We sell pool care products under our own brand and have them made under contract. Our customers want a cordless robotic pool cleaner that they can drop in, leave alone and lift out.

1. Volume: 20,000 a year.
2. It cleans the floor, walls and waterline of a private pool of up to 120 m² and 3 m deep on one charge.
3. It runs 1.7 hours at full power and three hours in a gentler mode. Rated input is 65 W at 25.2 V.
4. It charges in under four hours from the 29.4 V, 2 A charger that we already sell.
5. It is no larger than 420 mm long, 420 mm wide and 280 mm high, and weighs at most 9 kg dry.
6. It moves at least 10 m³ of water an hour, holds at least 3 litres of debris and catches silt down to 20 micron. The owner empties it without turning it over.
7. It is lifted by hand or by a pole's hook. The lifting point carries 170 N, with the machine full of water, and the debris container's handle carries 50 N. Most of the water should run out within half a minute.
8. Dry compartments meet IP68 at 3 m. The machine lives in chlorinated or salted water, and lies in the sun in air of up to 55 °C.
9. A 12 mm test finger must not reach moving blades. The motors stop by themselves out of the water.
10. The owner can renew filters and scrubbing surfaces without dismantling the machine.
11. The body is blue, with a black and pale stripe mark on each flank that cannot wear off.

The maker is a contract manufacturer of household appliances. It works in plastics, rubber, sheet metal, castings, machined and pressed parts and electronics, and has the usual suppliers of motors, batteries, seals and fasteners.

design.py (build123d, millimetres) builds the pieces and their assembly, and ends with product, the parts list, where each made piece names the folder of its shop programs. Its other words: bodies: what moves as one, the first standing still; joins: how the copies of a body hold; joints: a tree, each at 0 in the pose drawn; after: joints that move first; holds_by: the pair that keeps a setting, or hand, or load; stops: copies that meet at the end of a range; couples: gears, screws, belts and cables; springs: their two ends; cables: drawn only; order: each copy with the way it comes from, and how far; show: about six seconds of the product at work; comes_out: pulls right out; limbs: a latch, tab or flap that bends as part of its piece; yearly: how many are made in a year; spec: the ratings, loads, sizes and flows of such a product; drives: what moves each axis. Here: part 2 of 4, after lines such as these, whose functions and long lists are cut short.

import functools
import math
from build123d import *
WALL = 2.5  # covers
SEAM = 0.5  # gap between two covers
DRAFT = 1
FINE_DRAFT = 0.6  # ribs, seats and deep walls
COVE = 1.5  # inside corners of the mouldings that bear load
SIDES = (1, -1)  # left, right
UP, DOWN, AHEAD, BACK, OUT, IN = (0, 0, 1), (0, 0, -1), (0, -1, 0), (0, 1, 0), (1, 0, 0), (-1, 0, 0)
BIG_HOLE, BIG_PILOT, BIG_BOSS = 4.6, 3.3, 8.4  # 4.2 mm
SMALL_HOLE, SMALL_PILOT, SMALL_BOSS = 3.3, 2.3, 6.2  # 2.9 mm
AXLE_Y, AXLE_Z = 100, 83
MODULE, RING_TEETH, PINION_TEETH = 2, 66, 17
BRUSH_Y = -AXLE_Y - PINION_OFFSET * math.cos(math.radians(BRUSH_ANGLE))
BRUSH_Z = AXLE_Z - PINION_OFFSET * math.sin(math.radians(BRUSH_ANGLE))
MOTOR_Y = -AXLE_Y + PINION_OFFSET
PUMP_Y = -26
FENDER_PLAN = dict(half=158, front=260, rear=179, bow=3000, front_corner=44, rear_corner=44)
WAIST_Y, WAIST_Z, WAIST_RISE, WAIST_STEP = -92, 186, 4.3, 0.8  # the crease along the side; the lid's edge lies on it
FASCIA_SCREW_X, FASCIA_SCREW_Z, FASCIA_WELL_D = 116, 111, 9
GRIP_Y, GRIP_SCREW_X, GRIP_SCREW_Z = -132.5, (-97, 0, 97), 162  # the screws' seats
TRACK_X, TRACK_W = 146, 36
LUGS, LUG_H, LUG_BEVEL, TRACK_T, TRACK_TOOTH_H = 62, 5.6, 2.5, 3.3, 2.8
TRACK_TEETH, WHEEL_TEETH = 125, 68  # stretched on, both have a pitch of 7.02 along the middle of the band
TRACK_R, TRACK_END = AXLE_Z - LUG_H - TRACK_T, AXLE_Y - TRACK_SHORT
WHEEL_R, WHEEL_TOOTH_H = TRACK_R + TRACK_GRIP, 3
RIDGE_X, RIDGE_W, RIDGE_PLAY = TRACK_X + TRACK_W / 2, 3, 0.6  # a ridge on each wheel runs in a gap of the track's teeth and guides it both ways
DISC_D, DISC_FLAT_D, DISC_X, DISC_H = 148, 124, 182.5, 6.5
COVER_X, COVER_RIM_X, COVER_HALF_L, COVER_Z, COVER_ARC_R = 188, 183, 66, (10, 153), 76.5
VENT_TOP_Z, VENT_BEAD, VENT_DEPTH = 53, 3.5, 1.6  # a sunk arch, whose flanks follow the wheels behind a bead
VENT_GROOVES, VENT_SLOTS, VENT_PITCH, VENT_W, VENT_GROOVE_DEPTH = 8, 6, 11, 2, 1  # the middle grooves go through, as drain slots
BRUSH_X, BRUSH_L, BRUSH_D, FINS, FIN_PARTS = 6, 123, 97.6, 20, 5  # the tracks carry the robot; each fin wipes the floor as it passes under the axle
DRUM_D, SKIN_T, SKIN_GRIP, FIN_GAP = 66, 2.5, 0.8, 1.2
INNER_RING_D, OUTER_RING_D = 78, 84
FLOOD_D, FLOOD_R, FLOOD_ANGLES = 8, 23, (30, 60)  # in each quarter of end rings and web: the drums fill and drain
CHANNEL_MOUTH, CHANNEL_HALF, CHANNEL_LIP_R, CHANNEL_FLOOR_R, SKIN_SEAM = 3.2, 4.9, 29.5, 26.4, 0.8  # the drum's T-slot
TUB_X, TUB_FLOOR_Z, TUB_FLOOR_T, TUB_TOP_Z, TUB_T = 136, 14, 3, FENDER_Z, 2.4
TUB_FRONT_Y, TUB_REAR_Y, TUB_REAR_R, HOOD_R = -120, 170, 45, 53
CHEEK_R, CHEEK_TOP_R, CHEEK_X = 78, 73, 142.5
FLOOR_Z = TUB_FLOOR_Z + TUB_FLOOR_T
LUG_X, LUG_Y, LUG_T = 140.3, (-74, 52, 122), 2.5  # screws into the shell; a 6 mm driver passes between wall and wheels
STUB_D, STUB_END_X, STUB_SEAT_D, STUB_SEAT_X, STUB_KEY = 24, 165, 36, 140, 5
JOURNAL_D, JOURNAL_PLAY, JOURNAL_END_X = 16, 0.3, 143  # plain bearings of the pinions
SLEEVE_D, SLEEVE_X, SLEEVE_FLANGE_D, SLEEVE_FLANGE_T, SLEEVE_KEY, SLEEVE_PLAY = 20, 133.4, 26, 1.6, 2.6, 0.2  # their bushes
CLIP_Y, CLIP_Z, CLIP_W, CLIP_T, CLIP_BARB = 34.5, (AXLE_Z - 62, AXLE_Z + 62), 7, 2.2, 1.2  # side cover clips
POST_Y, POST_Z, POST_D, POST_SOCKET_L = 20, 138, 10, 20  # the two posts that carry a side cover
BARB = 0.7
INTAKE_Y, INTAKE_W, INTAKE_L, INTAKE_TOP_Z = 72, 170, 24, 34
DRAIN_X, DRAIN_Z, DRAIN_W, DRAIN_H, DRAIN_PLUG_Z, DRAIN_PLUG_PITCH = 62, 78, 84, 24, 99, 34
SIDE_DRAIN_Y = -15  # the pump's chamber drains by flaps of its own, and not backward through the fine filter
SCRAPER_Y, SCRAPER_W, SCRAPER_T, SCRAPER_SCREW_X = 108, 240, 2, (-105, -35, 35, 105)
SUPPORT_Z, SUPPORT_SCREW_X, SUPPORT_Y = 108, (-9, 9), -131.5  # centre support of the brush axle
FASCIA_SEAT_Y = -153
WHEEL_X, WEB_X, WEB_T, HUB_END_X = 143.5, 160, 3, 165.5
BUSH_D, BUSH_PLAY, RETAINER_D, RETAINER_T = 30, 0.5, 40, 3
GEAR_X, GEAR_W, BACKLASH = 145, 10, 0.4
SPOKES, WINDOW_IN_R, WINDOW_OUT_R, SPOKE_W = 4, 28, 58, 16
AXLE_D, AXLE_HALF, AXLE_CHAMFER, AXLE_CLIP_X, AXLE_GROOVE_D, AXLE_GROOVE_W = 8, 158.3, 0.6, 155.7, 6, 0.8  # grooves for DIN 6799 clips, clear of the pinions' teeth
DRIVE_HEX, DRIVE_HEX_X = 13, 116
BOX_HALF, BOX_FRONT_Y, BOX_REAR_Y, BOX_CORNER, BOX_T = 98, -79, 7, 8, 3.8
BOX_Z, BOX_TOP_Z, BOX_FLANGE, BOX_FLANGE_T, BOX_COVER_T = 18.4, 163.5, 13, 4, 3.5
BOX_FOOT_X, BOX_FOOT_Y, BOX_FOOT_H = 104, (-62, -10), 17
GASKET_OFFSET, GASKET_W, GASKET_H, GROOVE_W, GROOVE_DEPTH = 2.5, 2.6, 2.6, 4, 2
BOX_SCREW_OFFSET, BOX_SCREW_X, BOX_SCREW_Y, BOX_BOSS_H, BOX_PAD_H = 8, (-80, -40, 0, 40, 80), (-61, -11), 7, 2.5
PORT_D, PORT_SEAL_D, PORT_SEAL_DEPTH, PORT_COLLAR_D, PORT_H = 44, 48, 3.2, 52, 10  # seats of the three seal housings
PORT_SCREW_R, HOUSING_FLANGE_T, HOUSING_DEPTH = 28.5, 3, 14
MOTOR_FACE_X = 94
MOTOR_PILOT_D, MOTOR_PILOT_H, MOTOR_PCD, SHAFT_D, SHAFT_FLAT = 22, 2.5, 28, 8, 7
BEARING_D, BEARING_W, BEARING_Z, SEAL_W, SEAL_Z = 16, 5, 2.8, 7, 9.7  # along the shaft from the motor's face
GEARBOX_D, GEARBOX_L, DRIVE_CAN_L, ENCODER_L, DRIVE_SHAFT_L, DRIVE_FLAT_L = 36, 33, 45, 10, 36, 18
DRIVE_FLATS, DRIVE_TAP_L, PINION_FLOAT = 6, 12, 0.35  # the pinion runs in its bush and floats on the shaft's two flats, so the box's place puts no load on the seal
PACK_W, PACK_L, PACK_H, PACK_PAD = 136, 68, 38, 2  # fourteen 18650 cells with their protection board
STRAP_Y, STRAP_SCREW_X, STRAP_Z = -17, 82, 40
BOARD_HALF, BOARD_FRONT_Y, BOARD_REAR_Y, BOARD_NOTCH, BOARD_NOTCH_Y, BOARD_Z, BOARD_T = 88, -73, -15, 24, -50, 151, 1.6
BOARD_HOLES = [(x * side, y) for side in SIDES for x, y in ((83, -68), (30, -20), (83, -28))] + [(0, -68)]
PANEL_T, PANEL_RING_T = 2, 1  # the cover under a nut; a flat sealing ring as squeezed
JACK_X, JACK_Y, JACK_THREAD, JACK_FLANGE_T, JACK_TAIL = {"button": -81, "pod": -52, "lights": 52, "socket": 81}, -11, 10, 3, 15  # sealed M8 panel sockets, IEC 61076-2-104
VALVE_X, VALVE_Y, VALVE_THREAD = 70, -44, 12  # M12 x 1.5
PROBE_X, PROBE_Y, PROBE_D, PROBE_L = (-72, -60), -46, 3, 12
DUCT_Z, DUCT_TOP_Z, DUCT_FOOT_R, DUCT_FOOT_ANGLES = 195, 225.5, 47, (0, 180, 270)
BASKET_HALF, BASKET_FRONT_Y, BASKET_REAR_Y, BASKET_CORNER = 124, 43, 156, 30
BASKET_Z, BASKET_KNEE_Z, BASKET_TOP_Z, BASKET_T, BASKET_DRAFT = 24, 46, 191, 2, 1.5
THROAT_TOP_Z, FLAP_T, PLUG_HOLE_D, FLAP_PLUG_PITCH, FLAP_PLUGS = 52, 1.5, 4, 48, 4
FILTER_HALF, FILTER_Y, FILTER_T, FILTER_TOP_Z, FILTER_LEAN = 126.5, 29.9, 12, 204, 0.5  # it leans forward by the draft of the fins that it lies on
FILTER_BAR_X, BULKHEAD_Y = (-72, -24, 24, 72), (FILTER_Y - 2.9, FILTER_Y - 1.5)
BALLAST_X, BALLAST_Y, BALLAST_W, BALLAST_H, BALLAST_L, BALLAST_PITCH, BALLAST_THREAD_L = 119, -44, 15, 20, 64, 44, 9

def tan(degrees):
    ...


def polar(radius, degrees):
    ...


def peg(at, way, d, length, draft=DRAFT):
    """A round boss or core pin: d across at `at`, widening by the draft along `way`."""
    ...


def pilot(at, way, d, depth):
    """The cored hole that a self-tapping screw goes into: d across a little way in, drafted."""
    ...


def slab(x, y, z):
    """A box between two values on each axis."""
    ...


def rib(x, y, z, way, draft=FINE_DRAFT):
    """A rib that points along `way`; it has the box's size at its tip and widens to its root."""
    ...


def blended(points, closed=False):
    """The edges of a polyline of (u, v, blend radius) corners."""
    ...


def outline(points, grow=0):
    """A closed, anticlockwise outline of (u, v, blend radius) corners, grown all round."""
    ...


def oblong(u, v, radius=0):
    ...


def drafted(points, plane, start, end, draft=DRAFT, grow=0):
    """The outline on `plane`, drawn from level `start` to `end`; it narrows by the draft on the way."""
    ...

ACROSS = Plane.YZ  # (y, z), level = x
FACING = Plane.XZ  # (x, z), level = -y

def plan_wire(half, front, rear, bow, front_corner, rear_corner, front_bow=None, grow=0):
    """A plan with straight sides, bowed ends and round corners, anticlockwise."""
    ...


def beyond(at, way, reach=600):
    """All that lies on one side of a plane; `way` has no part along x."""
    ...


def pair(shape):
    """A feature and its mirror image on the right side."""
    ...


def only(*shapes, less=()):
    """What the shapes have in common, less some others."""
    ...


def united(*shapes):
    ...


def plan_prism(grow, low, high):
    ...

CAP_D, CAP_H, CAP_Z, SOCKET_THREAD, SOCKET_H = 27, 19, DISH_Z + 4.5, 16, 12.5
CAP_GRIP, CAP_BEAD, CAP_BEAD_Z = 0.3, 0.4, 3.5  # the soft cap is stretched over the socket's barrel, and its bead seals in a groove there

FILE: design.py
def make_charging_cap():
    with BuildPart() as cap:
        add(peg((0, 0, CAP_H - 1), DOWN, CAP_D - 4.4, CAP_H - 1))
        fillet(cap.edges().sort_by(Axis.Z)[-1], 1.5)
        with PolarLocations(0, 16):
            add(rib((CAP_D / 2 - 3.5, CAP_D / 2 - 0.3), (-1, 1), (0, CAP_H - 2.5), UP, DRAFT))
        add(peg((0, 0, CAP_H + 2), DOWN, 3.6, 3.5, 5))  # the tether's stud
        bore = lambda z: SOCKET_THREAD / 2 - CAP_GRIP - (z - CAP_BEAD_Z) * tan(DRAFT)
        bead = [(bore(CAP_BEAD_Z + rise) - depth, CAP_BEAD_Z + rise) for rise, depth in ((-1.2, 0), (-0.3, CAP_BEAD), (0.3, CAP_BEAD), (1.2, 0))]
        add(turned((0, 0), (bore(0) + 0.7, 0), (bore(1), 1), *bead, (bore(CAP_H - 3), CAP_H - 3), (0, CAP_H - 3)), mode=Mode.SUBTRACT)
    return cap.part


# ---------------------------------------------------------------- running gear; round pieces have their axis along z, z = x on the left side

def gear_wire(teeth, level, grow=0, inner=False):
    """Involute teeth of 20 degrees with one tooth on +x; for a ring gear, the room inside it."""
    pitch = MODULE * teeth / 2
    base = pitch * math.cos(math.radians(20))
    low, high = (pitch - 0.8 * MODULE, pitch + 1.25 * MODULE) if inner else (pitch - 1.25 * MODULE, pitch + MODULE)
    thick = math.pi * MODULE / 2 + (BACKLASH if inner else -BACKLASH) / 2 + 2 * grow
    involute = lambda r: math.tan(a := math.acos(min(base / r, 1))) - a
    half = lambda r: math.degrees(thick / 2 / pitch + involute(pitch) - involute(r))
    radii = [max(low, base) + grow, pitch, high + grow]
    edges = []
    for k in range(teeth):
        spot = lambda r, side, tooth=k: Vector(*polar(r, 360 * tooth / teeth + side * half(r)), level)
        edges += [Edge.make_three_point_arc(*(spot(r, -1) for r in radii)), Edge.make_line(spot(radii[2], -1), spot(radii[2], 1)), Edge.make_three_point_arc(*(spot(r, 1) for r in radii[::-1]))]
        root = [spot(radii[0], 1), *([spot(low + grow, 1), spot(low + grow, -1, k + 1)] if low < base else []), spot(radii[0], -1, k + 1)]
        edges += [Edge.make_line(a, b) for a, b in zip(root, root[1:])]
    return Wire(edges)


def gear_teeth(teeth, start, end, inner=False):
    return Solid.make_loft([gear_wire(teeth, start, 0, inner), gear_wire(teeth, end, -abs(end - start) * tan(FINE_DRAFT), inner)], ruled=True)


def turned(*points):
    """A solid of revolution about z from (radius, z) corners."""
    return Solid.revolve(Face(Wire.make_polygon([(r, 0, z) for r, z in points])), 360, Axis.Z)


def coved(at, way, d, length, draft=FINE_DRAFT):
    """A round pocket whose floor at `at` is blended into its wall."""
    pocket = peg(at, way, d, length, draft)
    return pocket.fillet(COVE, pocket.edges().filter_by(GeomType.CIRCLE).sort_by_distance(at)[:1])


def wheel_rim_wire(level, stagger):
    grow = -abs(level - RIDGE_X) * tan(FINE_DRAFT)
    root, corners = WHEEL_R - WHEEL_TOOTH_H + grow, []
    for k in range(WHEEL_TEETH):
        for radius, across in ((root, -2 - grow), (WHEEL_R + grow, -1.45 - grow), (WHEEL_R + grow, 1.45 + grow), (root, 2 + grow)):
            corners.append((*polar(radius, 360 * (k + stagger) / WHEEL_TEETH + math.degrees(across / radius)), level))
    return Wire.make_polygon(corners)


def wheel_windows(start, end):
    half = [(WINDOW_OUT_R, 12, 0), (WINDOW_OUT_R - 6, WINDOW_OUT_R - 6 - SPOKE_W, 4), (WINDOW_IN_R, WINDOW_IN_R - SPOKE_W, 4)]
    corners = half + [(u, -v, blend) for u, v, blend in half[::-1]]
    return [drafted(corners, Plane.XY, start, end, 0).rotate(Axis.Z, 360 * k / SPOKES) for k in range(SPOKES)]


RIM_R = MODULE * (RING_TEETH / 2 + 1.25) + 0.2  # inside of the wheel's rim
WHEEL_END_X = TRACK_X + TRACK_W


def track_wheel(ring_gear):
    web = WEB_X + WEB_T
    bore = lambda x: (BUSH_D + BUSH_PLAY) / 2 - (x - WHEEL_X) * tan(FINE_DRAFT)
    with BuildPart() as wheel:
        add(peg((0, 0, RIDGE_X - RIDGE_W / 2), UP, 2 * WHEEL_R + 0.1, RIDGE_W, 0))
        add([Solid.make_loft([wheel_rim_wire(x, stagger) for x in (RIDGE_X + way, end)], ruled=True) for end, way, stagger in ((WHEEL_X, -1, 0), (WHEEL_END_X, 1, 0.5))])
        add(coved((0, 0, web), UP, 2 * RIM_R - 1, WHEEL_END_X - web), mode=Mode.SUBTRACT)
        if ring_gear:
            add([gear_teeth(RING_TEETH, GEAR_X, WEB_X, inner=True), peg((0, 0, WHEEL_X), UP, 2 * RIM_R, GEAR_X - WHEEL_X, 0)], mode=Mode.SUBTRACT)
        else:
            add(coved((0, 0, WEB_X), DOWN, 2 * RIM_R - 0.3, WEB_X - WHEEL_X), mode=Mode.SUBTRACT)
        add(turned((0, WHEEL_X), (BUSH_D / 2 + 3, WHEEL_X), (BUSH_D / 2 + 3.2, WEB_X + 1), (BUSH_D / 2 + 3, HUB_END_X), (0, HUB_END_X)))
        with PolarLocations(0, SPOKES, 45):
            add([rib((RETAINER_D / 2 + 3, RIM_R + 0.5), (y - 0.8, y + 0.8), (web - 1, web + 8), UP, DRAFT) for y in (-4.5, 4.5)])
        add(wheel_windows(WEB_X - 1, web + 1), mode=Mode.SUBTRACT)
        add(turned((0, WHEEL_X), (bore(WHEEL_X) + 0.6, WHEEL_X), (bore(WHEEL_X + 0.6), WHEEL_X + 0.6), (bore(HUB_END_X), HUB_END_X), (0, HUB_END_X)), mode=Mode.SUBTRACT)
    return wheel.part


def make_drive_wheel():
    return track_wheel(ring_gear=True)


def make_idler():
    return track_wheel(ring_gear=False)


DISC_CATCH_X = WEB_X - 0.2


def make_wheel_disc():
    face = DISC_X + DISC_H
    with BuildPart() as disc:
        add(turned((0, face), (0, face - WALL), (DISC_FLAT_D / 2 - 0.5, face - WALL), (DISC_D / 2 - 4, DISC_X + 0.8), (DISC_D / 2 - 3.6, DISC_X), (DISC_D / 2, DISC_X), (DISC_D / 2 - 0.05, DISC_X + 2.2), (DISC_FLAT_D / 2, face)))
        edge, tip = WINDOW_OUT_R, DISC_CATCH_X - 2.1
        with PolarLocations(0, SPOKES):  # legs that snap into the wheel's windows
            add(rib((edge - 1.8, edge - 0.35), (-6, 6), (tip - 0.1, face - 1), DOWN))
            add(rib((edge - 1, edge + BARB + 0.1), (-3.2, 3.2), (WEB_X + WEB_T, face - 1), DOWN))
            add(drafted([(edge - 1, tip), (edge - 0.4, tip), (edge + BARB, DISC_CATCH_X - 0.4), (edge + BARB, DISC_CATCH_X), (edge - 1, DISC_CATCH_X)], FACING, -3, 3, 0))
    return disc.part


def stub_r(x):
    return STUB_D / 2 + (STUB_END_X - x) * tan(FINE_DRAFT)


def make_wheel_bush():
    end, shoulder = HUB_END_X + 0.5, WHEEL_X - 0.3
    with BuildPart() as bush:
        add(turned((stub_r(STUB_SEAT_X) + 0.1, STUB_SEAT_X), (STUB_SEAT_D / 2 + 0.5, STUB_SEAT_X), (STUB_SEAT_D / 2 + 0.4, shoulder), (BUSH_D / 2, shoulder),
                   (BUSH_D / 2 - (end - shoulder) * tan(FINE_DRAFT), end), (stub_r(end) + 0.1, end)))
        add(rib((STUB_D / 2 - 2, STUB_D / 2 + 1), (-STUB_KEY / 2 + 0.9, STUB_KEY / 2 - 0.9), (STUB_END_X - 12, end), DOWN))  # key
    return bush.part


def make_retaining_disc():
    """Its inner face lies on z = 0."""
    with BuildPart() as retainer:
        add(peg((0, 0, RETAINER_T), DOWN, RETAINER_D, RETAINER_T, 2))
        add(rib((-STUB_D / 2 + 0.3, -STUB_D / 2 + 3), (-1.6, 1.6), (-5, 0), DOWN, DRAFT))  # key
        add(peg((0, 0, 0), UP, BIG_HOLE, RETAINER_T, 0), mode=Mode.SUBTRACT)
    return retainer.part


def track_station(k):
    """A frame on the track's inner face, k teeth along it: x outward, y along. The pitch is even along the middle of the band."""
    wrap = math.pi * (TRACK_R + TRACK_T / 2)
    half = wrap + 2 * TRACK_END
    turns, along = divmod(2 * half * k / TRACK_TEETH + wrap / 2, half)
    on_wheel = min(along, wrap)
    return Rot(Z=180 * turns) * Pos(TRACK_END + on_wheel - along, 0) * Rot(Z=180 * on_wheel / wrap - 90) * Pos(TRACK_R, 0)


TRACK_ROW_W = (TRACK_W - RIDGE_W - RIDGE_PLAY) / 2  # of each row of teeth; the rows are half a pitch apart, so that both draw from the mould
TRACK_TOOTH = [(-TRACK_TOOTH_H, -1.05), (0.4, -1.65), (0.4, 1.65), (-TRACK_TOOTH_H, 1.05)]


def make_track():
    """Lies in the plane z = 0 with its wheels on the x axis."""
    with BuildPart() as track:
        with BuildSketch():
            SlotCenterToCenter(2 * TRACK_END, 2 * (TRACK_R + TRACK_T))
            SlotCenterToCenter(2 * TRACK_END, 2 * TRACK_R, mode=Mode.SUBTRACT)
            with Locations(*[track_station(k * TRACK_TEETH / LUGS + 1) for k in range(LUGS)]):
                Polygon((TRACK_T - 0.4, -2.7), (TRACK_T + LUG_H, -1.4), (TRACK_T + LUG_H, 1.4), (TRACK_T - 0.4, 2.7), align=None)
        extrude(amount=TRACK_W)
        for level, radius in ((0, AXLE_Z - LUG_BEVEL), (LUG_BEVEL + 1, AXLE_Z + 1), (TRACK_W - LUG_BEVEL - 1, AXLE_Z + 1), (TRACK_W, AXLE_Z - LUG_BEVEL)):
            with BuildSketch(Plane.XY.offset(level)):
                SlotCenterToCenter(2 * TRACK_END, 2 * radius)
        loft(ruled=True, mode=Mode.INTERSECT)  # bevels the lugs' ends
        for level, stagger in ((0, 0.5), (TRACK_W - TRACK_ROW_W, 0)):
            with BuildSketch(Plane.XY.offset(level)):
                with Locations(*[track_station(k + stagger) for k in range(TRACK_TEETH)]):
                    Polygon(*TRACK_TOOTH, align=None)
            extrude(amount=TRACK_ROW_W)
    return track.part


COVER_LOW, COVER_HIGH = (z - AXLE_Z for z in COVER_Z)


def vent_arch(level, grow=0):
    """A round top, tangent to two flanks about the axles."""
    flank, drop, foot = COVER_ARC_R + VENT_BEAD, AXLE_Z - VENT_TOP_Z, COVER_LOW - 2
    crown = (AXLE_Y ** 2 + drop ** 2 - flank ** 2) / (2 * (flank - drop))
    knee, toe = math.degrees(math.atan2(drop + crown, AXLE_Y)), math.degrees(math.asin(-foot / (flank - grow)))
    spot = lambda side, angle: Vector(side * (AXLE_Y - polar(flank - grow, angle)[0]), -polar(flank - grow, angle)[1], level)
    arcs = [[spot(1, a) for a in (toe, (toe + knee) / 2, knee)], [spot(1, knee), Vector(0, grow - drop, level), spot(-1, knee)], [spot(-1, a) for a in (knee, (toe + knee) / 2, toe)]]
    return Wire([*(Edge.make_three_point_arc(*arc) for arc in arcs), Edge.make_line(spot(-1, toe), spot(1, toe))])


def vent_recess(wall=0):
    floor = COVER_X - VENT_DEPTH - wall
    return Solid.make_loft([vent_arch(floor, wall - VENT_DEPTH * tan(20)), vent_arch(COVER_X, wall)], ruled=True)


def cover_room(wall=2, roof=WALL):
    """The hollow back of a side cover."""
    box = rib((-COVER_HALF_L + wall, COVER_HALF_L - wall), (COVER_LOW + wall, COVER_HIGH - wall), (COVER_RIM_X - 1, COVER_X - roof), UP, DRAFT)
    return only(box, less=[peg((y, 0, COVER_RIM_X - 1), UP, 2 * (COVER_ARC_R + wall), 9) for y in (AXLE_Y, -AXLE_Y)])


def make_side_cover():
    """z is the product's x; x runs along the robot, y up from the axles."""
    inner, floor = COVER_X - WALL, COVER_X - VENT_DEPTH
    grooves = [(k - (VENT_GROOVES - 1) / 2) * VENT_PITCH for k in range(VENT_GROOVES)]
    with BuildPart() as cover:
        add(rib((-COVER_HALF_L, COVER_HALF_L), (COVER_LOW, COVER_HIGH), (COVER_RIM_X, COVER_X), UP, DRAFT))
        add([peg((y, 0, COVER_RIM_X), UP, 2 * COVER_ARC_R, 10) for y in (AXLE_Y, -AXLE_Y)], mode=Mode.SUBTRACT)
        add([only(cover_room(), less=[vent_recess(WALL)]), vent_recess()], mode=Mode.SUBTRACT)
        under_arch = Solid.extrude(Face(vent_arch(COVER_RIM_X, -0.9)), (0, 0, 6))
        for y in grooves:  # each runs from the arch down through the cover's edge
            add(only(slab((y - VENT_W / 2, y + VENT_W / 2), (COVER_LOW - 1, 0), (floor - VENT_GROOVE_DEPTH, COVER_X)), under_arch), mode=Mode.SUBTRACT)
            if abs(y) < VENT_SLOTS / 2 * VENT_PITCH:
                add(only(slab((y - VENT_W / 2, y + VENT_W / 2), (COVER_LOW + 3, 0), (COVER_RIM_X, floor)), under_arch), mode=Mode.SUBTRACT)
        for z in CLIP_Z:  # four clips into the chassis
            out, up, catch = math.copysign(1, z - AXLE_Z), z - AXLE_Z, clip_catch(z)
            root = (inner if up > 0 else floor - WALL) + 0.5
            barb = [(up, catch - 3.8), (up + out * 0.6, catch - 3.8), (up + out * (CLIP_T / 2 + CLIP_BARB), catch - 0.6), (up + out * (CLIP_T / 2 + CLIP_BARB), catch), (up, catch)]
            with GridLocations(2 * CLIP_Y, 0, 2, 1):
                add(rib((-CLIP_W / 2, CLIP_W / 2), (up - 0.7, up + 0.7), (catch - 4, root), DOWN))
                add(rib((-3.2, 3.2), (up, up + out * (CLIP_T / 2 + CLIP_BARB + 0.1)), (TUB_X, root), DOWN))
                add(drafted(barb[::int(out)], ACROSS, -3, 3, 0))
        with Locations(*[(side * POST_Y, POST_Z - AXLE_Z) for side in SIDES]):  # cross-ribbed posts
            add([rib((-a, a), (-b, b), (TUB_X + 1, inner + 1), DOWN) for a, b in ((POST_D / 2, 0.45), (0.45, POST_D / 2))])
    return cover.part


def tub_inner_x(z):
    return TUB_X - TUB_T - (TUB_TOP_Z - z) * tan(FINE_DRAFT)


def clip_catch(z):
    return tub_inner_x(z) - 0.2


def flat_bore(mouth, end, play=0.02):
    """The room for a motor shaft with its flat; it is snug at its far end."""
    flat = rib((-9, SHAFT_FLAT - SHAFT_D / 2 + play), (-9, 9), (mouth, end), UP, 0.55)
    return only(peg((0, 0, end), DOWN, SHAFT_D + 2 * play, end - mouth, 0.55), flat)


def pinion_head():
    """Teeth, and the recess that keeps the wall under them even."""
    end = GEAR_X + GEAR_W
    return only(gear_teeth(PINION_TEETH, GEAR_X, end), less=[peg((0, 0, GEAR_X + 3), UP, 23, GEAR_W)])


PINION_SEAT_X, PINION_WEB_X = MOTOR_FACE_X + DRIVE_SHAFT_L - DRIVE_FLAT_L + 0.1, MOTOR_FACE_X + DRIVE_SHAFT_L - 0.1  # shoulder and washer leave it play


def make_motor_pinion():
    flat = DRIVE_FLATS / 2 + PINION_FLOAT
    with BuildPart() as pinion:
        add(pinion_head())
        add(peg((0, 0, GEAR_X), DOWN, JOURNAL_D + 0.1, GEAR_X - PINION_SEAT_X, -FINE_DRAFT))
        add(only(peg((0, 0, PINION_WEB_X), DOWN, SHAFT_D + 2 * PINION_FLOAT, DRIVE_FLAT_L, 0.55), rib((-flat, flat), (-9, 9), (PINION_SEAT_X, PINION_WEB_X), UP, 0.55)), mode=Mode.SUBTRACT)
        add(peg((0, 0, PINION_WEB_X), UP, 10.2, GEAR_X + GEAR_W - PINION_WEB_X), mode=Mode.SUBTRACT)
    return pinion.part


SLEEVE_END_X = JOURNAL_END_X + SLEEVE_FLANGE_T


def make_pinion_bush():
    """Pushed into the chassis from outside, and kept there by its pinion."""
    with BuildPart() as bush:
        add([peg((0, 0, SLEEVE_END_X), DOWN, SLEEVE_FLANGE_D, SLEEVE_FLANGE_T, 0), peg((0, 0, JOURNAL_END_X), DOWN, SLEEVE_D - SLEEVE_PLAY, JOURNAL_END_X - SLEEVE_X, -FINE_DRAFT)])
        add(rib((-SLEEVE_KEY / 2, SLEEVE_KEY / 2), (SLEEVE_D / 2 - 1, SLEEVE_D / 2 + 1.1), (SLEEVE_X, JOURNAL_END_X), DOWN))
        add([peg((0, 0, SLEEVE_END_X), DOWN, JOURNAL_D + 0.1 + JOURNAL_PLAY, SLEEVE_END_X - SLEEVE_X, -FINE_DRAFT), peg((0, 0, SLEEVE_END_X), DOWN, JOURNAL_D + 1.6, 1, -45)], mode=Mode.SUBTRACT)
    return bush.part


def drive_hexagon(start, end, grow=0):
    corners = [(*polar(DRIVE_HEX / math.sqrt(3), 60 * k), 0) for k in range(6)]
    return drafted(corners, Plane.XY, start, end, FINE_DRAFT, grow)


BRUSH_END_X = BRUSH_X + BRUSH_L  # the outer ring lies against it
RING_T = 3
RING_END_X = BRUSH_END_X + RING_T


def make_brush_pinion():
    with BuildPart() as pinion:
        add(pinion_head())
        add(peg((0, 0, GEAR_X), DOWN, JOURNAL_D + 0.1, GEAR_X - RING_END_X, -FINE_DRAFT))
        add(drive_hexagon(RING_END_X, DRIVE_HEX_X))
        add(peg((0, 0, AXLE_CLIP_X - 0.3), DOWN, 13.5, AXLE_CLIP_X - GEAR_X - 2))
        add([peg((0, 0, GEAR_X), way, AXLE_D + 0.25, GEAR_X - DRIVE_HEX_X, 0.55) for way in (UP, DOWN)], mode=Mode.SUBTRACT)
    return pinion.part


DRUM_KEYS = (90, 180, 270)  # the T-slot lies at 0
FIN_RING_L = BRUSH_L / FIN_PARTS


def flood_holes(start, end):
    return [peg((*polar(FLOOD_R, 90 * k + angle), start), UP, FLOOD_D, end - start, 0) for k in range(4) for angle in FLOOD_ANGLES]


def make_brush_drum():
    """A tube with a web in its middle."""
    middle = BRUSH_X + BRUSH_L / 2
    lean = BRUSH_L / 2 * tan(FINE_DRAFT)
    slot = [(CHANNEL_FLOOR_R, -CHANNEL_HALF), (CHANNEL_LIP_R, -CHANNEL_HALF), (CHANNEL_LIP_R, -CHANNEL_MOUTH), (DRUM_D, -CHANNEL_MOUTH)]
    with BuildPart() as drum:
        add(turned((DRUM_D / 2 - 1.8 - lean, BRUSH_X), (DRUM_D / 2 - lean, BRUSH_X), (DRUM_D / 2, middle), (DRUM_D / 2 - lean, BRUSH_END_X), (DRUM_D / 2 - 1.8 - lean, BRUSH_END_X),
                   (DRUM_D / 2 - 1.8 - 2 * lean, middle + 1), (12, middle + 1), (12, middle - 1), (DRUM_D / 2 - 1.8 - 2 * lean, middle - 1)))
        with Locations(*[Rot(Z=angle) for angle in DRUM_KEYS]):
            add([rib((DRUM_D / 2 - 7, DRUM_D / 2 + 0.4), (-0.6, 0.6), (middle, middle + way * (BRUSH_L / 2 - 1)), (0, 0, way)) for way in (1, -1)])
        for end in (BRUSH_X, BRUSH_END_X):
            add(drafted(oblong((CHANNEL_FLOOR_R - 2.9, DRUM_D / 2 - 1.5), (-CHANNEL_HALF - 2.9, CHANNEL_HALF + 2.9)), Plane.XY, middle, end, FINE_DRAFT))
            add(drafted(slot + [(u, -v) for u, v in slot[::-1]], Plane.XY, middle, end, -FINE_DRAFT), mode=Mode.SUBTRACT)
        add(flood_holes(middle - 1, middle + 1), mode=Mode.SUBTRACT)
    return drum.part


def make_fin_ring():
    """One of five on each drum; the gaps between their fins are the brush's slits. Its two ends hook into the drum's T-slot, so a worn one is peeled off and a new one wrapped on in place."""
    outer, floor, lip = DRUM_D / 2 + SKIN_T, CHANNEL_FLOOR_R + 0.3, CHANNEL_LIP_R - 0.2
    hook = [(floor, 0), (outer - 1, 0), (outer - 1, CHANNEL_MOUTH - 0.1), (lip, CHANNEL_MOUTH - 0.1), (lip, CHANNEL_HALF - 0.2), (floor + 1.1, CHANNEL_HALF - 0.2), (floor, CHANNEL_HALF - 1.3)]
    with BuildPart() as ring:
        Cylinder(outer, FIN_RING_L)
        with PolarLocations(0, FINS, 180 / FINS):
            with Locations(Pos(Z=(FIN_GAP - FIN_RING_L) / 2)):
                add(drafted([(outer - 0.5, -0.95), (BRUSH_D / 2, -0.5), (BRUSH_D / 2, 0.5), (outer - 0.5, 0.95)], Plane.XY, 0, FIN_RING_L - FIN_GAP, 0))
        Cylinder(DRUM_D / 2 - SKIN_GRIP, FIN_RING_L, mode=Mode.SUBTRACT)  # stretched over the drum
        with Locations(*[Rot(Z=angle) * Pos(DRUM_D / 2 - 1, 0) for angle in DRUM_KEYS]):
            Box(3.6, 2.2, FIN_RING_L, mode=Mode.SUBTRACT)
        end = drafted(hook, Plane.XY, -FIN_RING_L / 2, FIN_RING_L / 2, 0)
        add([end, end.mirror(Plane.XZ)])
        add(slab((0, BRUSH_D), (-SKIN_SEAM / 2, SKIN_SEAM / 2), (-FIN_RING_L, FIN_RING_L)), mode=Mode.SUBTRACT)
    return ring.part


def brush_ring(diameter):
    """A pale end ring: its outer face lies on z = 0, its spigot points to -z."""
    spigot = DRUM_D / 2 - 1.8 - BRUSH_L / 2 * tan(FINE_DRAFT)
    with BuildPart() as ring:
        add(turned((0, 0), (diameter / 2 - 0.8, 0), (diameter / 2, -0.8), (diameter / 2, -RING_T), (spigot + 0.03, -RING_T), (spigot - 0.07, -RING_T - 10), (spigot - 0.8, -RING_T - 11),
                   (spigot - 2.2, -RING_T - 11), (spigot - 2.4, -RING_T), (0, -RING_T)))
        with Locations(*[Rot(Z=angle) for angle in DRUM_KEYS]):
            add(rib((spigot - 5, spigot + 2), (-0.9, 0.9), (-RING_T - 11.5, -RING_T - 0.5), UP, DRAFT), mode=Mode.SUBTRACT)
        add([rib((spigot - 5, spigot + 2), (-CHANNEL_HALF - 2.6, CHANNEL_HALF + 2.6), (-RING_T - 11.5, -RING_T), UP, DRAFT), *flood_holes(-RING_T, 0)], mode=Mode.SUBTRACT)
    return ring.part


def make_outer_brush_ring():
    depth = RING_END_X - DRIVE_HEX_X
    with BuildPart() as ring:
        add(brush_ring(OUTER_RING_D))
        add(peg((0, 0, -depth), UP, DRIVE_HEX + 6, depth - 1))
        add(drive_hexagon(0, -depth, 0.1), mode=Mode.SUBTRACT)
    return ring.part


def make_inner_brush_ring():
    with BuildPart() as ring:
        add(brush_ring(INNER_RING_D))
        add([peg((0, 0, -14), UP, AXLE_D + 5.5, 13), peg((0, 0, 1), DOWN, AXLE_D + 6, 1.5)])
        add([peg((0, 0, -RING_T), way, AXLE_D + 0.25, 11, 0.55) for way in (UP, DOWN)], mode=Mode.SUBTRACT)
    return ring.part


def make_brush_axle():
    with BuildPart() as axle:
        Cylinder(AXLE_D / 2, 2 * AXLE_HALF)
        chamfer(axle.edges().filter_by(GeomType.CIRCLE), AXLE_CHAMFER)
        with Locations(*[(0, 0, side * (AXLE_CLIP_X + AXLE_GROOVE_W / 2)) for side in SIDES]):
            Cylinder(AXLE_D, AXLE_GROOVE_W, mode=Mode.SUBTRACT)
            Cylinder(AXLE_GROOVE_D / 2, AXLE_GROOVE_W)
    return axle.part


def support_holes():
    return [peg((x, SUPPORT_Y + 1, SUPPORT_Z), AHEAD, SMALL_HOLE, 4.2, 0) for x in SUPPORT_SCREW_X]


def make_axle_support():
    """Hangs between the two brush halves."""
    with BuildPart() as support:
        blade = [(BRUSH_Y - 11, BRUSH_Z - 11, 10), (BRUSH_Y + 11, BRUSH_Z - 11, 10), (SUPPORT_Y, SUPPORT_Z - 10, 0), (SUPPORT_Y, SUPPORT_Z + 6, 0), (SUPPORT_Y - 12, SUPPORT_Z - 4, 6)]
        add(drafted(blade, ACROSS, -1.5, 1.5, 0))
        add([rib((0, way[0] * 15), (SUPPORT_Y - 2.94, SUPPORT_Y - 0.12), (SUPPORT_Z - 6, SUPPORT_Z + 6), way) for way in (OUT, IN)])
        add([peg((-2, BRUSH_Y, BRUSH_Z), (1, 0, 0), AXLE_D + 0.2, 4, 0), *support_holes()], mode=Mode.SUBTRACT)
    return support.part


# ---------------------------------------------------------------- chassis

def tub_section(inset=0, floor=0, lean=0, top=TUB_TOP_Z):
    """The tub seen from the side. lean: the draft of the inner faces."""
    at = lambda z: inset + (TUB_TOP_Z - z) * tan(lean)
    hood = HOOD_R + at(BRUSH_Z + 30)
    front = TUB_FRONT_Y + at(SUPPORT_Z - 8)
    crest = math.degrees(math.acos((front - BRUSH_Y) / hood))
    arc = [Vector(BRUSH_Y, BRUSH_Z) + Vector(*polar(hood, a)) for a in (crest, crest / 2, lean)]
    low, rear = TUB_FLOOR_Z + floor, TUB_REAR_Y
    corners = [(arc[2].X, arc[2].Y, 0), (arc[2].X + (arc[2].Y - low) * tan(lean), low, 3 - 0.8 * floor), (rear - at(low), low, TUB_REAR_R - floor), (rear - at(top), top, 0), (TUB_FRONT_Y + at(top), top, 0), (arc[0].X, arc[0].Y, 0)]
    return Face(Wire([Edge.make_three_point_arc(*arc), *blended(corners)]))


@functools.cache
def tub_room():
    tall = TUB_TOP_Z + 40
    flanks = drafted([(-tub_inner_x(0), 0), (tub_inner_x(0), 0), (tub_inner_x(tall + 1), tall + 1), (-tub_inner_x(tall + 1), tall + 1)], FACING, -200, 200, 0)
    room = only(Solid.extrude(ACROSS.offset(-150) * tub_section(TUB_T, TUB_FLOOR_T, FINE_DRAFT, tall), (300, 0, 0)), flanks).solid()
    return room.fillet(COVE, [edge for edge in room.edges() if abs(edge.center().X) > 100 and edge.center().Z < tall - 1])


def cheek():
    """The side wall runs on round the front axle, beside the brush."""
    with BuildPart() as plate:
        with BuildSketch(ACROSS.offset(TUB_X - 4)):
            with Locations((-AXLE_Y, AXLE_Z)):
                Circle(CHEEK_R)
                Rectangle(200, 200, align=(Align.CENTER, Align.MIN), mode=Mode.SUBTRACT)
                Circle(CHEEK_TOP_R)
            with Locations((BRUSH_Y + HOOD_R + 1.5, TUB_FLOOR_Z)):
                Rectangle(200, 200, align=(Align.MAX, Align.MIN), mode=Mode.INTERSECT)
        extrude(amount=4)
        add(drafted([(TUB_X - 3.3, BRUSH_Y + HOOD_R + 2), (TUB_X - 3.3 + 100 * tan(FINE_DRAFT), BRUSH_Y + HOOD_R - 98), (TUB_X + 1, BRUSH_Y + HOOD_R - 98), (TUB_X + 1, BRUSH_Y + HOOD_R + 2)], Plane.XY, 0, 200, 0), mode=Mode.INTERSECT)
    return plate.part


def wheel_stub(y):
    """A hollow stub with a screw boss inside, and two slots for the keys of bush and retaining disc."""
    at = lambda x: (x, y, AXLE_Z)
    length = STUB_END_X - TUB_X
    with BuildPart() as stub:
        add(peg(at(STUB_END_X), IN, STUB_D, length + 1, FINE_DRAFT))
        add(peg(at(TUB_X), OUT, STUB_D - 5, length, FINE_DRAFT), mode=Mode.SUBTRACT)
        add(peg(at(HUB_END_X + 0.5), IN, BIG_BOSS - 0.4, length + 1.5, FINE_DRAFT))
        add([rib((TUB_X - 1, STUB_END_X - 2), (y - 0.7, y + 0.7), (AXLE_Z + way * 3, AXLE_Z + way * 10.5), OUT) for way in (1, -1)])
        with Locations(*[Location(at(0), (60 * k, 0, 0)) for k in range(6)]):
            add(rib((TUB_X - 1, STUB_SEAT_X), (STUB_D / 2 - 1, STUB_SEAT_D / 2), (-1, 1), OUT, DRAFT))
        add([rib((STUB_END_X - 12.5, STUB_END_X + 1), (y + way * 8, y + way * 14), (AXLE_Z - STUB_KEY / 2 + 0.6, AXLE_Z + STUB_KEY / 2 - 0.6), IN) for way in (1, -1)], mode=Mode.SUBTRACT)
    return stub.part


PINIONS = [(MOTOR_Y, AXLE_Z), (BRUSH_Y, BRUSH_Z)]
REAR_DRAINS = [Location((side * DRAIN_X, TUB_REAR_Y, DRAIN_PLUG_Z), (90, 180, 0)) for side in SIDES]
SIDE_DRAINS = [Location(Plane(origin=(side * TUB_X, SIDE_DRAIN_Y, AXLE_Z), x_dir=(0, 0, side), z_dir=(side, 0, 0))) for side in SIDES]

def drain_holes(place):
    """The windows under a drain flap, and the holes for its plugs."""
    pitch, middle = DRAIN_W / 4, DRAIN_Z - DRAIN_PLUG_Z
    windows = [drafted(oblong((k * pitch + 1.5, (k + 1) * pitch - 1.5), (middle - DRAIN_H / 2, middle + DRAIN_H / 2), 2), Plane.XY, 1, -5, 2) for k in range(-2, 2)]
    return [place * hole for hole in windows + [peg((k * DRAIN_PLUG_PITCH, 0, -5), UP, PLUG_HOLE_D, 6, 0) for k in (-1, 0, 1)]]


def post_socket(y):
    mouth = TUB_X + POST_SOCKET_L
    return only(peg((mouth, y, POST_Z), IN, POST_D + 4, POST_SOCKET_L + 1, FINE_DRAFT), less=[peg((TUB_X, y, POST_Z), OUT, POST_D + 0.3, POST_SOCKET_L, FINE_DRAFT), peg((mouth, y, POST_Z), IN, POST_D + 2.5, 1.2, -45)])


def side_holes():
    """All that the left side slide's pins form."""
    holes = drain_holes(SIDE_DRAINS[0])
    for y, z in PINIONS:
        holes.append(peg((JOURNAL_END_X, y, z), IN, SLEEVE_D + 0.1, 13, -FINE_DRAFT) + rib((TUB_X - 6, JOURNAL_END_X), (y - SLEEVE_KEY / 2 - 0.1, y + SLEEVE_KEY / 2 + 0.1), (z, z + SLEEVE_D / 2 + 1.3), IN))
    for z, out in zip(CLIP_Z, (-1, 1)):
        holes += [slab((TUB_X - 6, TUB_X), (y - CLIP_W / 2 - 0.4, y + CLIP_W / 2 + 0.4), (z + out * CLIP_T / 2, z - out * 2.4)) for y in (CLIP_Y, -CLIP_Y)]
    return holes + [pilot((HUB_END_X + 0.5, y, AXLE_Z), IN, BIG_PILOT, HUB_END_X + 0.5 - TUB_X) for y in (AXLE_Y, -AXLE_Y)]


def front_bosses():
    """(place of the end, boss, pilot) of the bosses on the front wall."""
    bosses = [((side * FASCIA_SCREW_X, FASCIA_SEAT_Y, FASCIA_SCREW_Z), BIG_BOSS, BIG_PILOT) for side in SIDES]
    bosses += [((x, GRIP_Y + (2 if x else 1) * WALL, GRIP_SCREW_Z), SMALL_BOSS, SMALL_PILOT) for x in GRIP_SCREW_X]  # the outer two take the visor's tabs too
    return bosses + [((x, SUPPORT_Y, SUPPORT_Z), SMALL_BOSS, SMALL_PILOT) for x in SUPPORT_SCREW_X]


def rear_holes():
    return [hole for place in REAR_DRAINS for hole in drain_holes(place)]


def intake_shape():
    return oblong((-INTAKE_W / 2, INTAKE_W / 2), (INTAKE_Y - INTAKE_L / 2, INTAKE_Y + INTAKE_L / 2), 6)


def intake_throat():
    return drafted(intake_shape(), Plane.XY, TUB_FLOOR_Z, INTAKE_TOP_Z, 3, 1)


def box_feet():
    return [(side * BOX_FOOT_X, y) for side in SIDES for y in BOX_FOOT_Y]


def ballast_screws():
    return [(side * BALLAST_X, BALLAST_Y + way * BALLAST_PITCH / 2) for side in SIDES for way in (1, -1)]


def gate_dimple():
    """Clears the gate mark under the dry box."""
    return peg((0, PACK_Y, FLOOR_Z - 0.8), UP, 7, 1, 20)


def floor_screws():
    return [(x, SCRAPER_Y) for x in SCRAPER_SCREW_X]


def tub_flange():
    """The shell's edge is screwed down on it, which shuts the hull under the fenders"""
    low = TUB_TOP_Z - LUG_T
    rear = Solid.extrude(Face(Wire(plan_wire(**FENDER_PLAN, grow=-1.2))).moved(Pos(Z=low)), (0, 0, LUG_T))
    plate = united(only(rear, beyond((0, WAIST_Y, 0), BACK)), only(plan_prism(4.6, low, TUB_TOP_Z), slab((-170, 170), (GRIP_Y + 2 * WALL + SEAM, WAIST_Y), (0, 200))))
    return only(plate, Solid.make_loft([Plane.XY.offset(z) * outline(oblong((-TUB_X, TUB_X), (TUB_FRONT_Y, TUB_REAR_Y)), by) for z, by in ((low, 0.5), (low + 0.4, 30), (TUB_TOP_Z + 1, 31))], ruled=True))


def flange_holes():
    return [peg((side * LUG_X, y, TUB_TOP_Z - LUG_T), UP, BIG_HOLE, LUG_T, 0) for side in SIDES for y in LUG_Y]


def guide_rib(corners, plane, level):
    """A rib that stands on the floor, with a sloping edge; corners lie on `plane`."""
    across, along, height = (level - 0.7, level + 0.7), (-200, 200), (FLOOR_Z - 1, max(z for _, z in corners))
    blank = rib(across, along, height, UP) if plane is ACROSS else rib(along, (-across[0], -across[1]), height, UP)
    return only(blank, drafted(corners, plane, level - 3, level + 3, 0))


def filter_channel():
    """The left half: the fine filter slides down between a fin, which it seals on, and a rail; at its foot a slope brings it to the middle."""
    reach, height, low = (FILTER_HALF - 7, TUB_X - 2), (FLOOR_Z - 1, TUB_TOP_Z - 1), FLOOR_Z - 1
    rear = FILTER_Y + FILTER_T
    return [rib(reach, BULKHEAD_Y, height, UP, FILTER_LEAN), rib(reach, (rear + 1.7, rear + 2.9), height, UP, FILTER_LEAN),
            guide_rib([(FILTER_HALF + 0.3, low), (TUB_X - 2, low), (TUB_X - 2, 62), (FILTER_HALF + 0.6, 40)], FACING, 0.4 - rear)]


def basket_guides():
    """The left half: slopes on all sides bring the basket to its seat."""
    inset, low = (BASKET_TOP_Z - BASKET_KNEE_Z) * tan(BASKET_DRAFT) - 0.4, FLOOR_Z - 1
    side, front, rear, behind_filter = BASKET_HALF - inset, BASKET_FRONT_Y + inset, BASKET_REAR_Y - inset, FILTER_Y + FILTER_T + 0.5
    ribs = [guide_rib([(side - 0.3, low), (TUB_X - 2, low), (TUB_X - 2, 85), (side, BASKET_KNEE_Z)], FACING, -y) for y in (76, 122)]
    ribs.append(guide_rib([(behind_filter, low), (front + (BASKET_KNEE_Z - low) * tan(5), low), (front, BASKET_KNEE_Z), (behind_filter + 1.4, 62), (behind_filter + 0.5, 62)], ACROSS, 70))
    return ribs + [guide_rib([(rear - 0.2, 26.5), (TUB_REAR_Y - 7, 38), (TUB_REAR_Y - 2, 55), (TUB_REAR_Y - 2, 120), (rear, BASKET_KNEE_Z)], ACROSS, DRAIN_X + DRAIN_W / 4)]


def make_chassis():
    with BuildPart() as tub:
        add(Solid.extrude(ACROSS.offset(-TUB_X) * tub_section(), (2 * TUB_X, 0, 0)))
        add(pair(cheek()))
        add([peg(at, BACK, d, TUB_FRONT_Y - at[1] + 1, FINE_DRAFT) for at, d, _ in front_bosses()])
        add([rib((x - 0.9, x + 0.9), (GRIP_Y + 2 * WALL + SEAM, TUB_FRONT_Y + 1), (GRIP_SCREW_Z, TUB_TOP_Z - 1), AHEAD) for x in GRIP_SCREW_X])  # the robot is lifted by these bosses
        add(pair(rib((FASCIA_SCREW_X - 0.8, FASCIA_SCREW_X + 0.8), (FASCIA_SEAT_Y + 8, TUB_FRONT_Y + 1), (FASCIA_SCREW_Z - 9, FASCIA_SCREW_Z + 9), AHEAD)))
        add(tub_flange())
        add(tub_room(), mode=Mode.SUBTRACT)
        rim = only(peg((CHEEK_X, -AXLE_Y, AXLE_Z), IN, 2 * CHEEK_R - 0.3, CHEEK_X - TUB_X + 1), rib((TUB_X - 1, CHEEK_X), (-190, -AXLE_Y), (TUB_FLOOR_Z + 0.3, AXLE_Z - 0.3), OUT, DRAFT),
                   less=[peg((TUB_X - 1, -AXLE_Y, AXLE_Z), OUT, 2 * CHEEK_R - 5, 9)])
        outside = [rim, *(wheel_stub(y) for y in (AXLE_Y, -AXLE_Y)), *(post_socket(y) for y in (POST_Y, -POST_Y))]
        outside += [peg((JOURNAL_END_X, y, z), IN, SLEEVE_D + 6, JOURNAL_END_X - TUB_X + 1) for y, z in PINIONS]
        outside += [rib((TUB_X - 1, LUG_X + 1), (y + way * 6, y + way * 7.6), (TUB_TOP_Z - 9, TUB_TOP_Z - 1), OUT, DRAFT) for y in LUG_Y for way in (1, -1)]
        add([copy for feature in outside for copy in pair(feature)])
        inside = [*filter_channel(), *basket_guides(), rib((60, 105), (121, 123), (FLOOR_Z - 1, BASKET_Z), UP, DRAFT)]  # the last carries the basket
        add([copy for feature in inside for copy in pair(feature)])
        add(rib((6 - FILTER_HALF, FILTER_HALF - 6), (FILTER_Y - 2, FILTER_Y - 0.3), (FLOOR_Z - 1, BASKET_Z), UP, DRAFT))  # the fine filter's foot lies against it
        knee = INTAKE_TOP_Z - 4
        add([drafted(intake_shape(), Plane.XY, FLOOR_Z - 1, knee, 3, WALL + 0.9), drafted(intake_shape(), Plane.XY, knee, INTAKE_TOP_Z, 22, WALL + 0.9 - (knee - FLOOR_Z + 1) * tan(3))])  # with a lead-in for the basket
        add(band(intake_shape(), FLOOR_Z - 1, BASKET_Z, 7.5, 2, DRAFT))  # the basket's floor seats on it, round the throat
        add([only(peg((*at, FLOOR_Z + 2), DOWN, BIG_BOSS + 4.6, 3), less=[peg((*at, FLOOR_Z), UP, BIG_BOSS + 0.3, 2, 15)]) for at in box_feet()])  # locate the dry box
        add([peg((*at, BASKET_Z - 0.5), DOWN, SMALL_BOSS, BASKET_Z - FLOOR_Z) for at in floor_screws()])
        holes = [copy for hole in side_holes() for copy in pair(hole)] + rear_holes() + [intake_throat()]
        holes += [pilot(at, BACK, d, TUB_FRONT_Y + 1 - at[1]) for at, _, d in front_bosses()]
        holes += [peg((*at, TUB_FLOOR_Z), UP, BIG_HOLE, TUB_FLOOR_T, 0) for at in box_feet() + ballast_screws()]
        holes += [peg((*at, TUB_FLOOR_Z), UP, SMALL_PILOT, BASKET_Z - TUB_FLOOR_Z, 0) for at in floor_screws()]
        add([*holes, *flange_holes(), gate_dimple()], mode=Mode.SUBTRACT)
    return tub.part


# ---------------------------------------------------------------- sealed unit and pump

BOX_LID_Z = BOX_TOP_Z + BOX_COVER_T
PUMP_FACE_Z = BOX_LID_Z + PORT_H - HOUSING_DEPTH
BOX_FLOOR_Z = BOX_Z + BOX_T
PACK_Y = (BOX_FRONT_Y + BOX_REAR_Y) / 2
PORT_ANGLES = (45, 135, 225, 315)


def on_side(side, y=0, z=0, turn=0):
    """Places a round piece whose z is the left side's x."""
    return Location(Plane(origin=(0, y, z), x_dir=(0, side, 0), z_dir=(side, 0, 0))) * Rot(Z=turn)


def box_plan():
    return oblong((-BOX_HALF, BOX_HALF), (BOX_FRONT_Y, BOX_REAR_Y), BOX_CORNER)


def box_screws():
    rows = [(x, y) for x in BOX_SCREW_X for y in (BOX_FRONT_Y - BOX_SCREW_OFFSET, BOX_REAR_Y + BOX_SCREW_OFFSET)]
    return rows + [(side * (BOX_HALF + BOX_SCREW_OFFSET), y) for side in SIDES for y in BOX_SCREW_Y]


def box_room(top=BOX_TOP_Z):
    room = drafted(box_plan(), Plane.XY, top, BOX_FLOOR_Z, FINE_DRAFT, -BOX_T + (top - BOX_TOP_Z) * tan(FINE_DRAFT))
    return room.fillet(COVE + 0.5, room.edges().group_by(Axis.Z)[0])


def lobes(start, end, grow=0):
    """The four ears round a port."""
    ear = oblong((PORT_D / 2 + 1, PORT_SCREW_R + SMALL_BOSS / 2), (-SMALL_BOSS / 2, SMALL_BOSS / 2), 2.5)
    return [drafted(ear, Plane.XY, start, end, DRAFT, grow).rotate(Axis.Z, angle) for angle in PORT_ANGLES]


def port_collar(depth):
    """Seat of a seal housing; z runs from the motor's face."""
    return united(peg((0, 0, HOUSING_DEPTH), DOWN, PORT_COLLAR_D, depth, FINE_DRAFT), *lobes(HOUSING_DEPTH - depth, HOUSING_DEPTH, 0.2))


def port_holes():
    step = HOUSING_DEPTH - PORT_SEAL_DEPTH
    bore = turned((0, -5), (PORT_D / 2, -5), (PORT_D / 2 + 0.15, step), (PORT_SEAL_D / 2, step), (PORT_SEAL_D / 2, HOUSING_DEPTH - 0.4), (PORT_SEAL_D / 2 + 0.3, HOUSING_DEPTH), (0, HOUSING_DEPTH))
    return [bore, *(pilot((*polar(PORT_SCREW_R, angle), HOUSING_DEPTH), DOWN, SMALL_PILOT, 10.6) for angle in PORT_ANGLES)]


def drive_port(side):
    return on_side(side, MOTOR_Y, AXLE_Z) * Pos(Z=MOTOR_FACE_X)


PUMP_PORT = Pos(0, PUMP_Y, PUMP_FACE_Z)


def band(points, start, end, middle, width, draft=0):
    """A ring of even width along an outline."""
    return only(drafted(points, Plane.XY, start, end, draft, middle + width / 2), less=[drafted(points, Plane.XY, start, end, -draft, middle - width / 2)])


def box_groove():
    return band(box_plan(), BOX_TOP_Z, BOX_TOP_Z - GROOVE_DEPTH, GASKET_OFFSET, GROOVE_W, 3)


def make_dry_box():
    under = BOX_TOP_Z - BOX_FLANGE_T
    with BuildPart() as box:
        add(drafted(box_plan(), Plane.XY, BOX_TOP_Z, BOX_Z, FINE_DRAFT))
        add(drafted(box_plan(), Plane.XY, BOX_TOP_Z, under, DRAFT, BOX_FLANGE))
        add([drive_port(side) * port_collar(PORT_H + 5) for side in SIDES])
        add(peg((0, PACK_Y, FLOOR_Z), UP, 4.5, 3, 5))  # takes the sprue
        for x, y in box_screws():
            if abs(x) > BOX_HALF:  # at the ends the bosses are tied to the wall, where the slides run
                way = math.copysign(1, x)
                add(rib((way * (BOX_HALF - 2), x + way * SMALL_BOSS / 2), (y - 2.8, y + 2.8), (BOX_TOP_Z - BOX_BOSS_H, under + 1), (way, 0, 0), DRAFT))
            else:
                add(peg((x, y, BOX_TOP_Z - BOX_BOSS_H), UP, SMALL_BOSS, BOX_BOSS_H - 1))
        for x, y in box_feet():
            add(peg((x, y, FLOOR_Z), UP, BIG_BOSS, BOX_FOOT_H))
            add(rib((math.copysign(BOX_HALF - 3, x), x), (y - 1.4, y + 1.4), (BOX_Z + 1, FLOOR_Z + BOX_FOOT_H), DOWN, DRAFT).cut(beyond((0, 0, FLOOR_Z + BOX_FOOT_H), UP)))
        add([rib((x - 0.6, x + 0.6), (BOX_REAR_Y - 3, BULKHEAD_Y[1] - 0.8), (70, BOX_TOP_Z), DOWN, 0.5) for x in FILTER_BAR_X])  # the fine filter leans on them
        add(box_room(), mode=Mode.SUBTRACT)
        cradle = [rib((side * (PACK_W / 2 + 0.6), side * (PACK_W / 2 + 2.2)), (PACK_Y - 24, PACK_Y + 8), (BOX_FLOOR_Z - 1, STRAP_Z), UP) for side in SIDES]
        cradle += [rib((x - 0.8, x + 0.8), (PACK_Y + way * (PACK_L / 2 + 0.6), PACK_Y + way * (PACK_L / 2 + 5)), (BOX_FLOOR_Z - 1, STRAP_Z), UP) for x in (-45, 45) for way in (1, -1)]
        add(cradle + [peg((side * STRAP_SCREW_X, STRAP_Y, STRAP_Z), DOWN, SMALL_BOSS, STRAP_Z - BOX_FLOOR_Z + 1) for side in SIDES])
        holes = [drive_port(side) * hole for side in SIDES for hole in port_holes()] + [box_groove()]
        holes += [pilot((*at, BOX_TOP_Z), DOWN, SMALL_PILOT, BOX_BOSS_H) for at in box_screws()] + [pilot((*at, FLOOR_Z), UP, BIG_PILOT, BOX_FOOT_H) for at in box_feet()]
        holes += [pilot((side * STRAP_SCREW_X, STRAP_Y, STRAP_Z), DOWN, SMALL_PILOT, STRAP_Z - BOX_FLOOR_Z) for side in SIDES]
        add(holes, mode=Mode.SUBTRACT)
    return box.part


def make_box_gasket():
    with BuildPart() as gasket:
        add(band(box_plan(), 0, GASKET_H, GASKET_OFFSET, GASKET_W))
        fillet([edge for level in (0, -1) for edge in gasket.edges().group_by(Axis.Z)[level]], 1)
    return gasket.part


def duct_feet():
    return [(u, PUMP_Y + v) for u, v in (polar(DUCT_FOOT_R, angle) for angle in DUCT_FOOT_ANGLES)]


PROBE_HEAD_Z = BOX_LID_Z + 4
JACK_Z = BOX_LID_Z + PANEL_RING_T
PANEL_HOLES = [*((x, JACK_Y, JACK_THREAD) for x in JACK_X.values()), (VALVE_X, VALVE_Y, VALVE_THREAD)]


def nut_pockets(grow=0):
    return [peg((x, y, BOX_LID_Z - PANEL_T), DOWN, d + 9.2 + grow, BOX_COVER_T - PANEL_T, 5) for x, y, d in PANEL_HOLES]


def make_box_cover():
    with BuildPart() as cover:
        add(drafted(box_plan(), Plane.XY, BOX_TOP_Z, BOX_LID_Z, DRAFT, BOX_FLANGE))
        add(band(box_plan(), BOX_TOP_Z, BOX_TOP_Z - 3, -BOX_T - 1.2, 1.8, 3))  # pilot
        add(PUMP_PORT * port_collar(PORT_H + 1))
        add([peg((*at, BOX_LID_Z + PORT_H), DOWN, SMALL_BOSS, PORT_H + 1) for at in duct_feet()])
        add([peg((*at, BOARD_Z), UP, SMALL_BOSS, BOX_TOP_Z - BOARD_Z + 1) for at in BOARD_HOLES])
        add([peg((x, PROBE_Y, PROBE_HEAD_Z), DOWN, PROBE_D + 4, 5) for x in PROBE_X])
        add([peg((*at, BOX_LID_Z + BOX_PAD_H), DOWN, SMALL_BOSS + 0.6, BOX_PAD_H + 1, 5) for at in box_screws()])
        add([rib((side * 24, side * 92), (-60.9, -59.1), (BOX_LID_Z - 1, BOX_LID_Z + 6), UP, DRAFT) for side in SIDES])  # against the water's pressure
        holes = [PUMP_PORT * hole for hole in port_holes()] + [peg((*at, BOX_TOP_Z), UP, SMALL_HOLE, BOX_COVER_T + BOX_PAD_H, FINE_DRAFT) for at in box_screws()]
        holes += [pilot((*at, BOX_LID_Z + PORT_H), DOWN, SMALL_PILOT, 10.6) for at in duct_feet()] + [pilot((*at, BOARD_Z), UP, SMALL_PILOT, BOX_TOP_Z - BOARD_Z) for at in BOARD_HOLES]
        holes += [peg((x, y, BOX_TOP_Z), UP, d + 0.2, BOX_COVER_T, 0) for x, y, d in PANEL_HOLES] + [peg((x, PROBE_Y, BOX_TOP_Z), UP, PROBE_D + 0.1, 8, FINE_DRAFT) for x in PROBE_X]
        add(holes + nut_pockets(), mode=Mode.SUBTRACT)
    return cover.part


HOUSING_FLOOR, SCREW_GROOVE = 4.4, 0.75


def seal_housing_blank():
    """Carries a motor, its outer ball bearing and its lip seal; z runs from the motor's face. The bearing's seat has stock for boring."""
    outer, end, seat = PORT_D / 2, HOUSING_DEPTH + HOUSING_FLANGE_T, BEARING_D / 2
    with BuildPart() as housing:
        add(turned((0, 0), (outer - 0.6, 0), (outer - 0.15, 1), (outer, HOUSING_DEPTH - PORT_SEAL_DEPTH), (outer, HOUSING_DEPTH), (PORT_COLLAR_D / 2, HOUSING_DEPTH), (PORT_COLLAR_D / 2 - 0.1, end), (0, end)))
        add(lobes(HOUSING_DEPTH, end, 0.4))
        add(turned((seat + 2.7, HOUSING_FLOOR), (outer - 2.9, HOUSING_FLOOR), (outer - 2.7, end), (seat + 2.5, end)), mode=Mode.SUBTRACT)
        spigot, shoulder = MOTOR_PILOT_D / 2 + 0.05, BEARING_Z + BEARING_W
        add(turned((0, 0), (spigot + 0.4, 0), (spigot, 0.4), (spigot, BEARING_Z - 0.2), (seat + 0.3, BEARING_Z - 0.2), (seat - 0.2, BEARING_Z + 0.3), (seat - 0.2, shoulder), (seat - 0.9, shoulder),
                   (seat - 0.9, SEAL_Z), (seat, SEAL_Z), (seat, end - 0.5), (seat + 0.3, end), (0, end)), mode=Mode.SUBTRACT)
        add([peg((*polar(radius, angle), 0), UP, SMALL_HOLE, end, 0) for radius in (MOTOR_PCD / 2, PORT_SCREW_R) for angle in PORT_ANGLES], mode=Mode.SUBTRACT)
    return housing.part


def make_seal_housing():
    with BuildPart() as housing:
        add(seal_housing_blank())
        add(peg((0, 0, 0), UP, BEARING_D, BEARING_Z + BEARING_W, 0), mode=Mode.SUBTRACT)  # H7
    return housing.part


CAST_STOCK, CAST_DRAFT, CAST_FILLET, SHOULDER_D = 0.3, 3.5, 0.8, 14.2
SPIGOT_D, SPIGOT_L = PORT_D - 0.4, HOUSING_DEPTH - PORT_SEAL_DEPTH  # it slides into its port; beyond it lies the O-ring's band
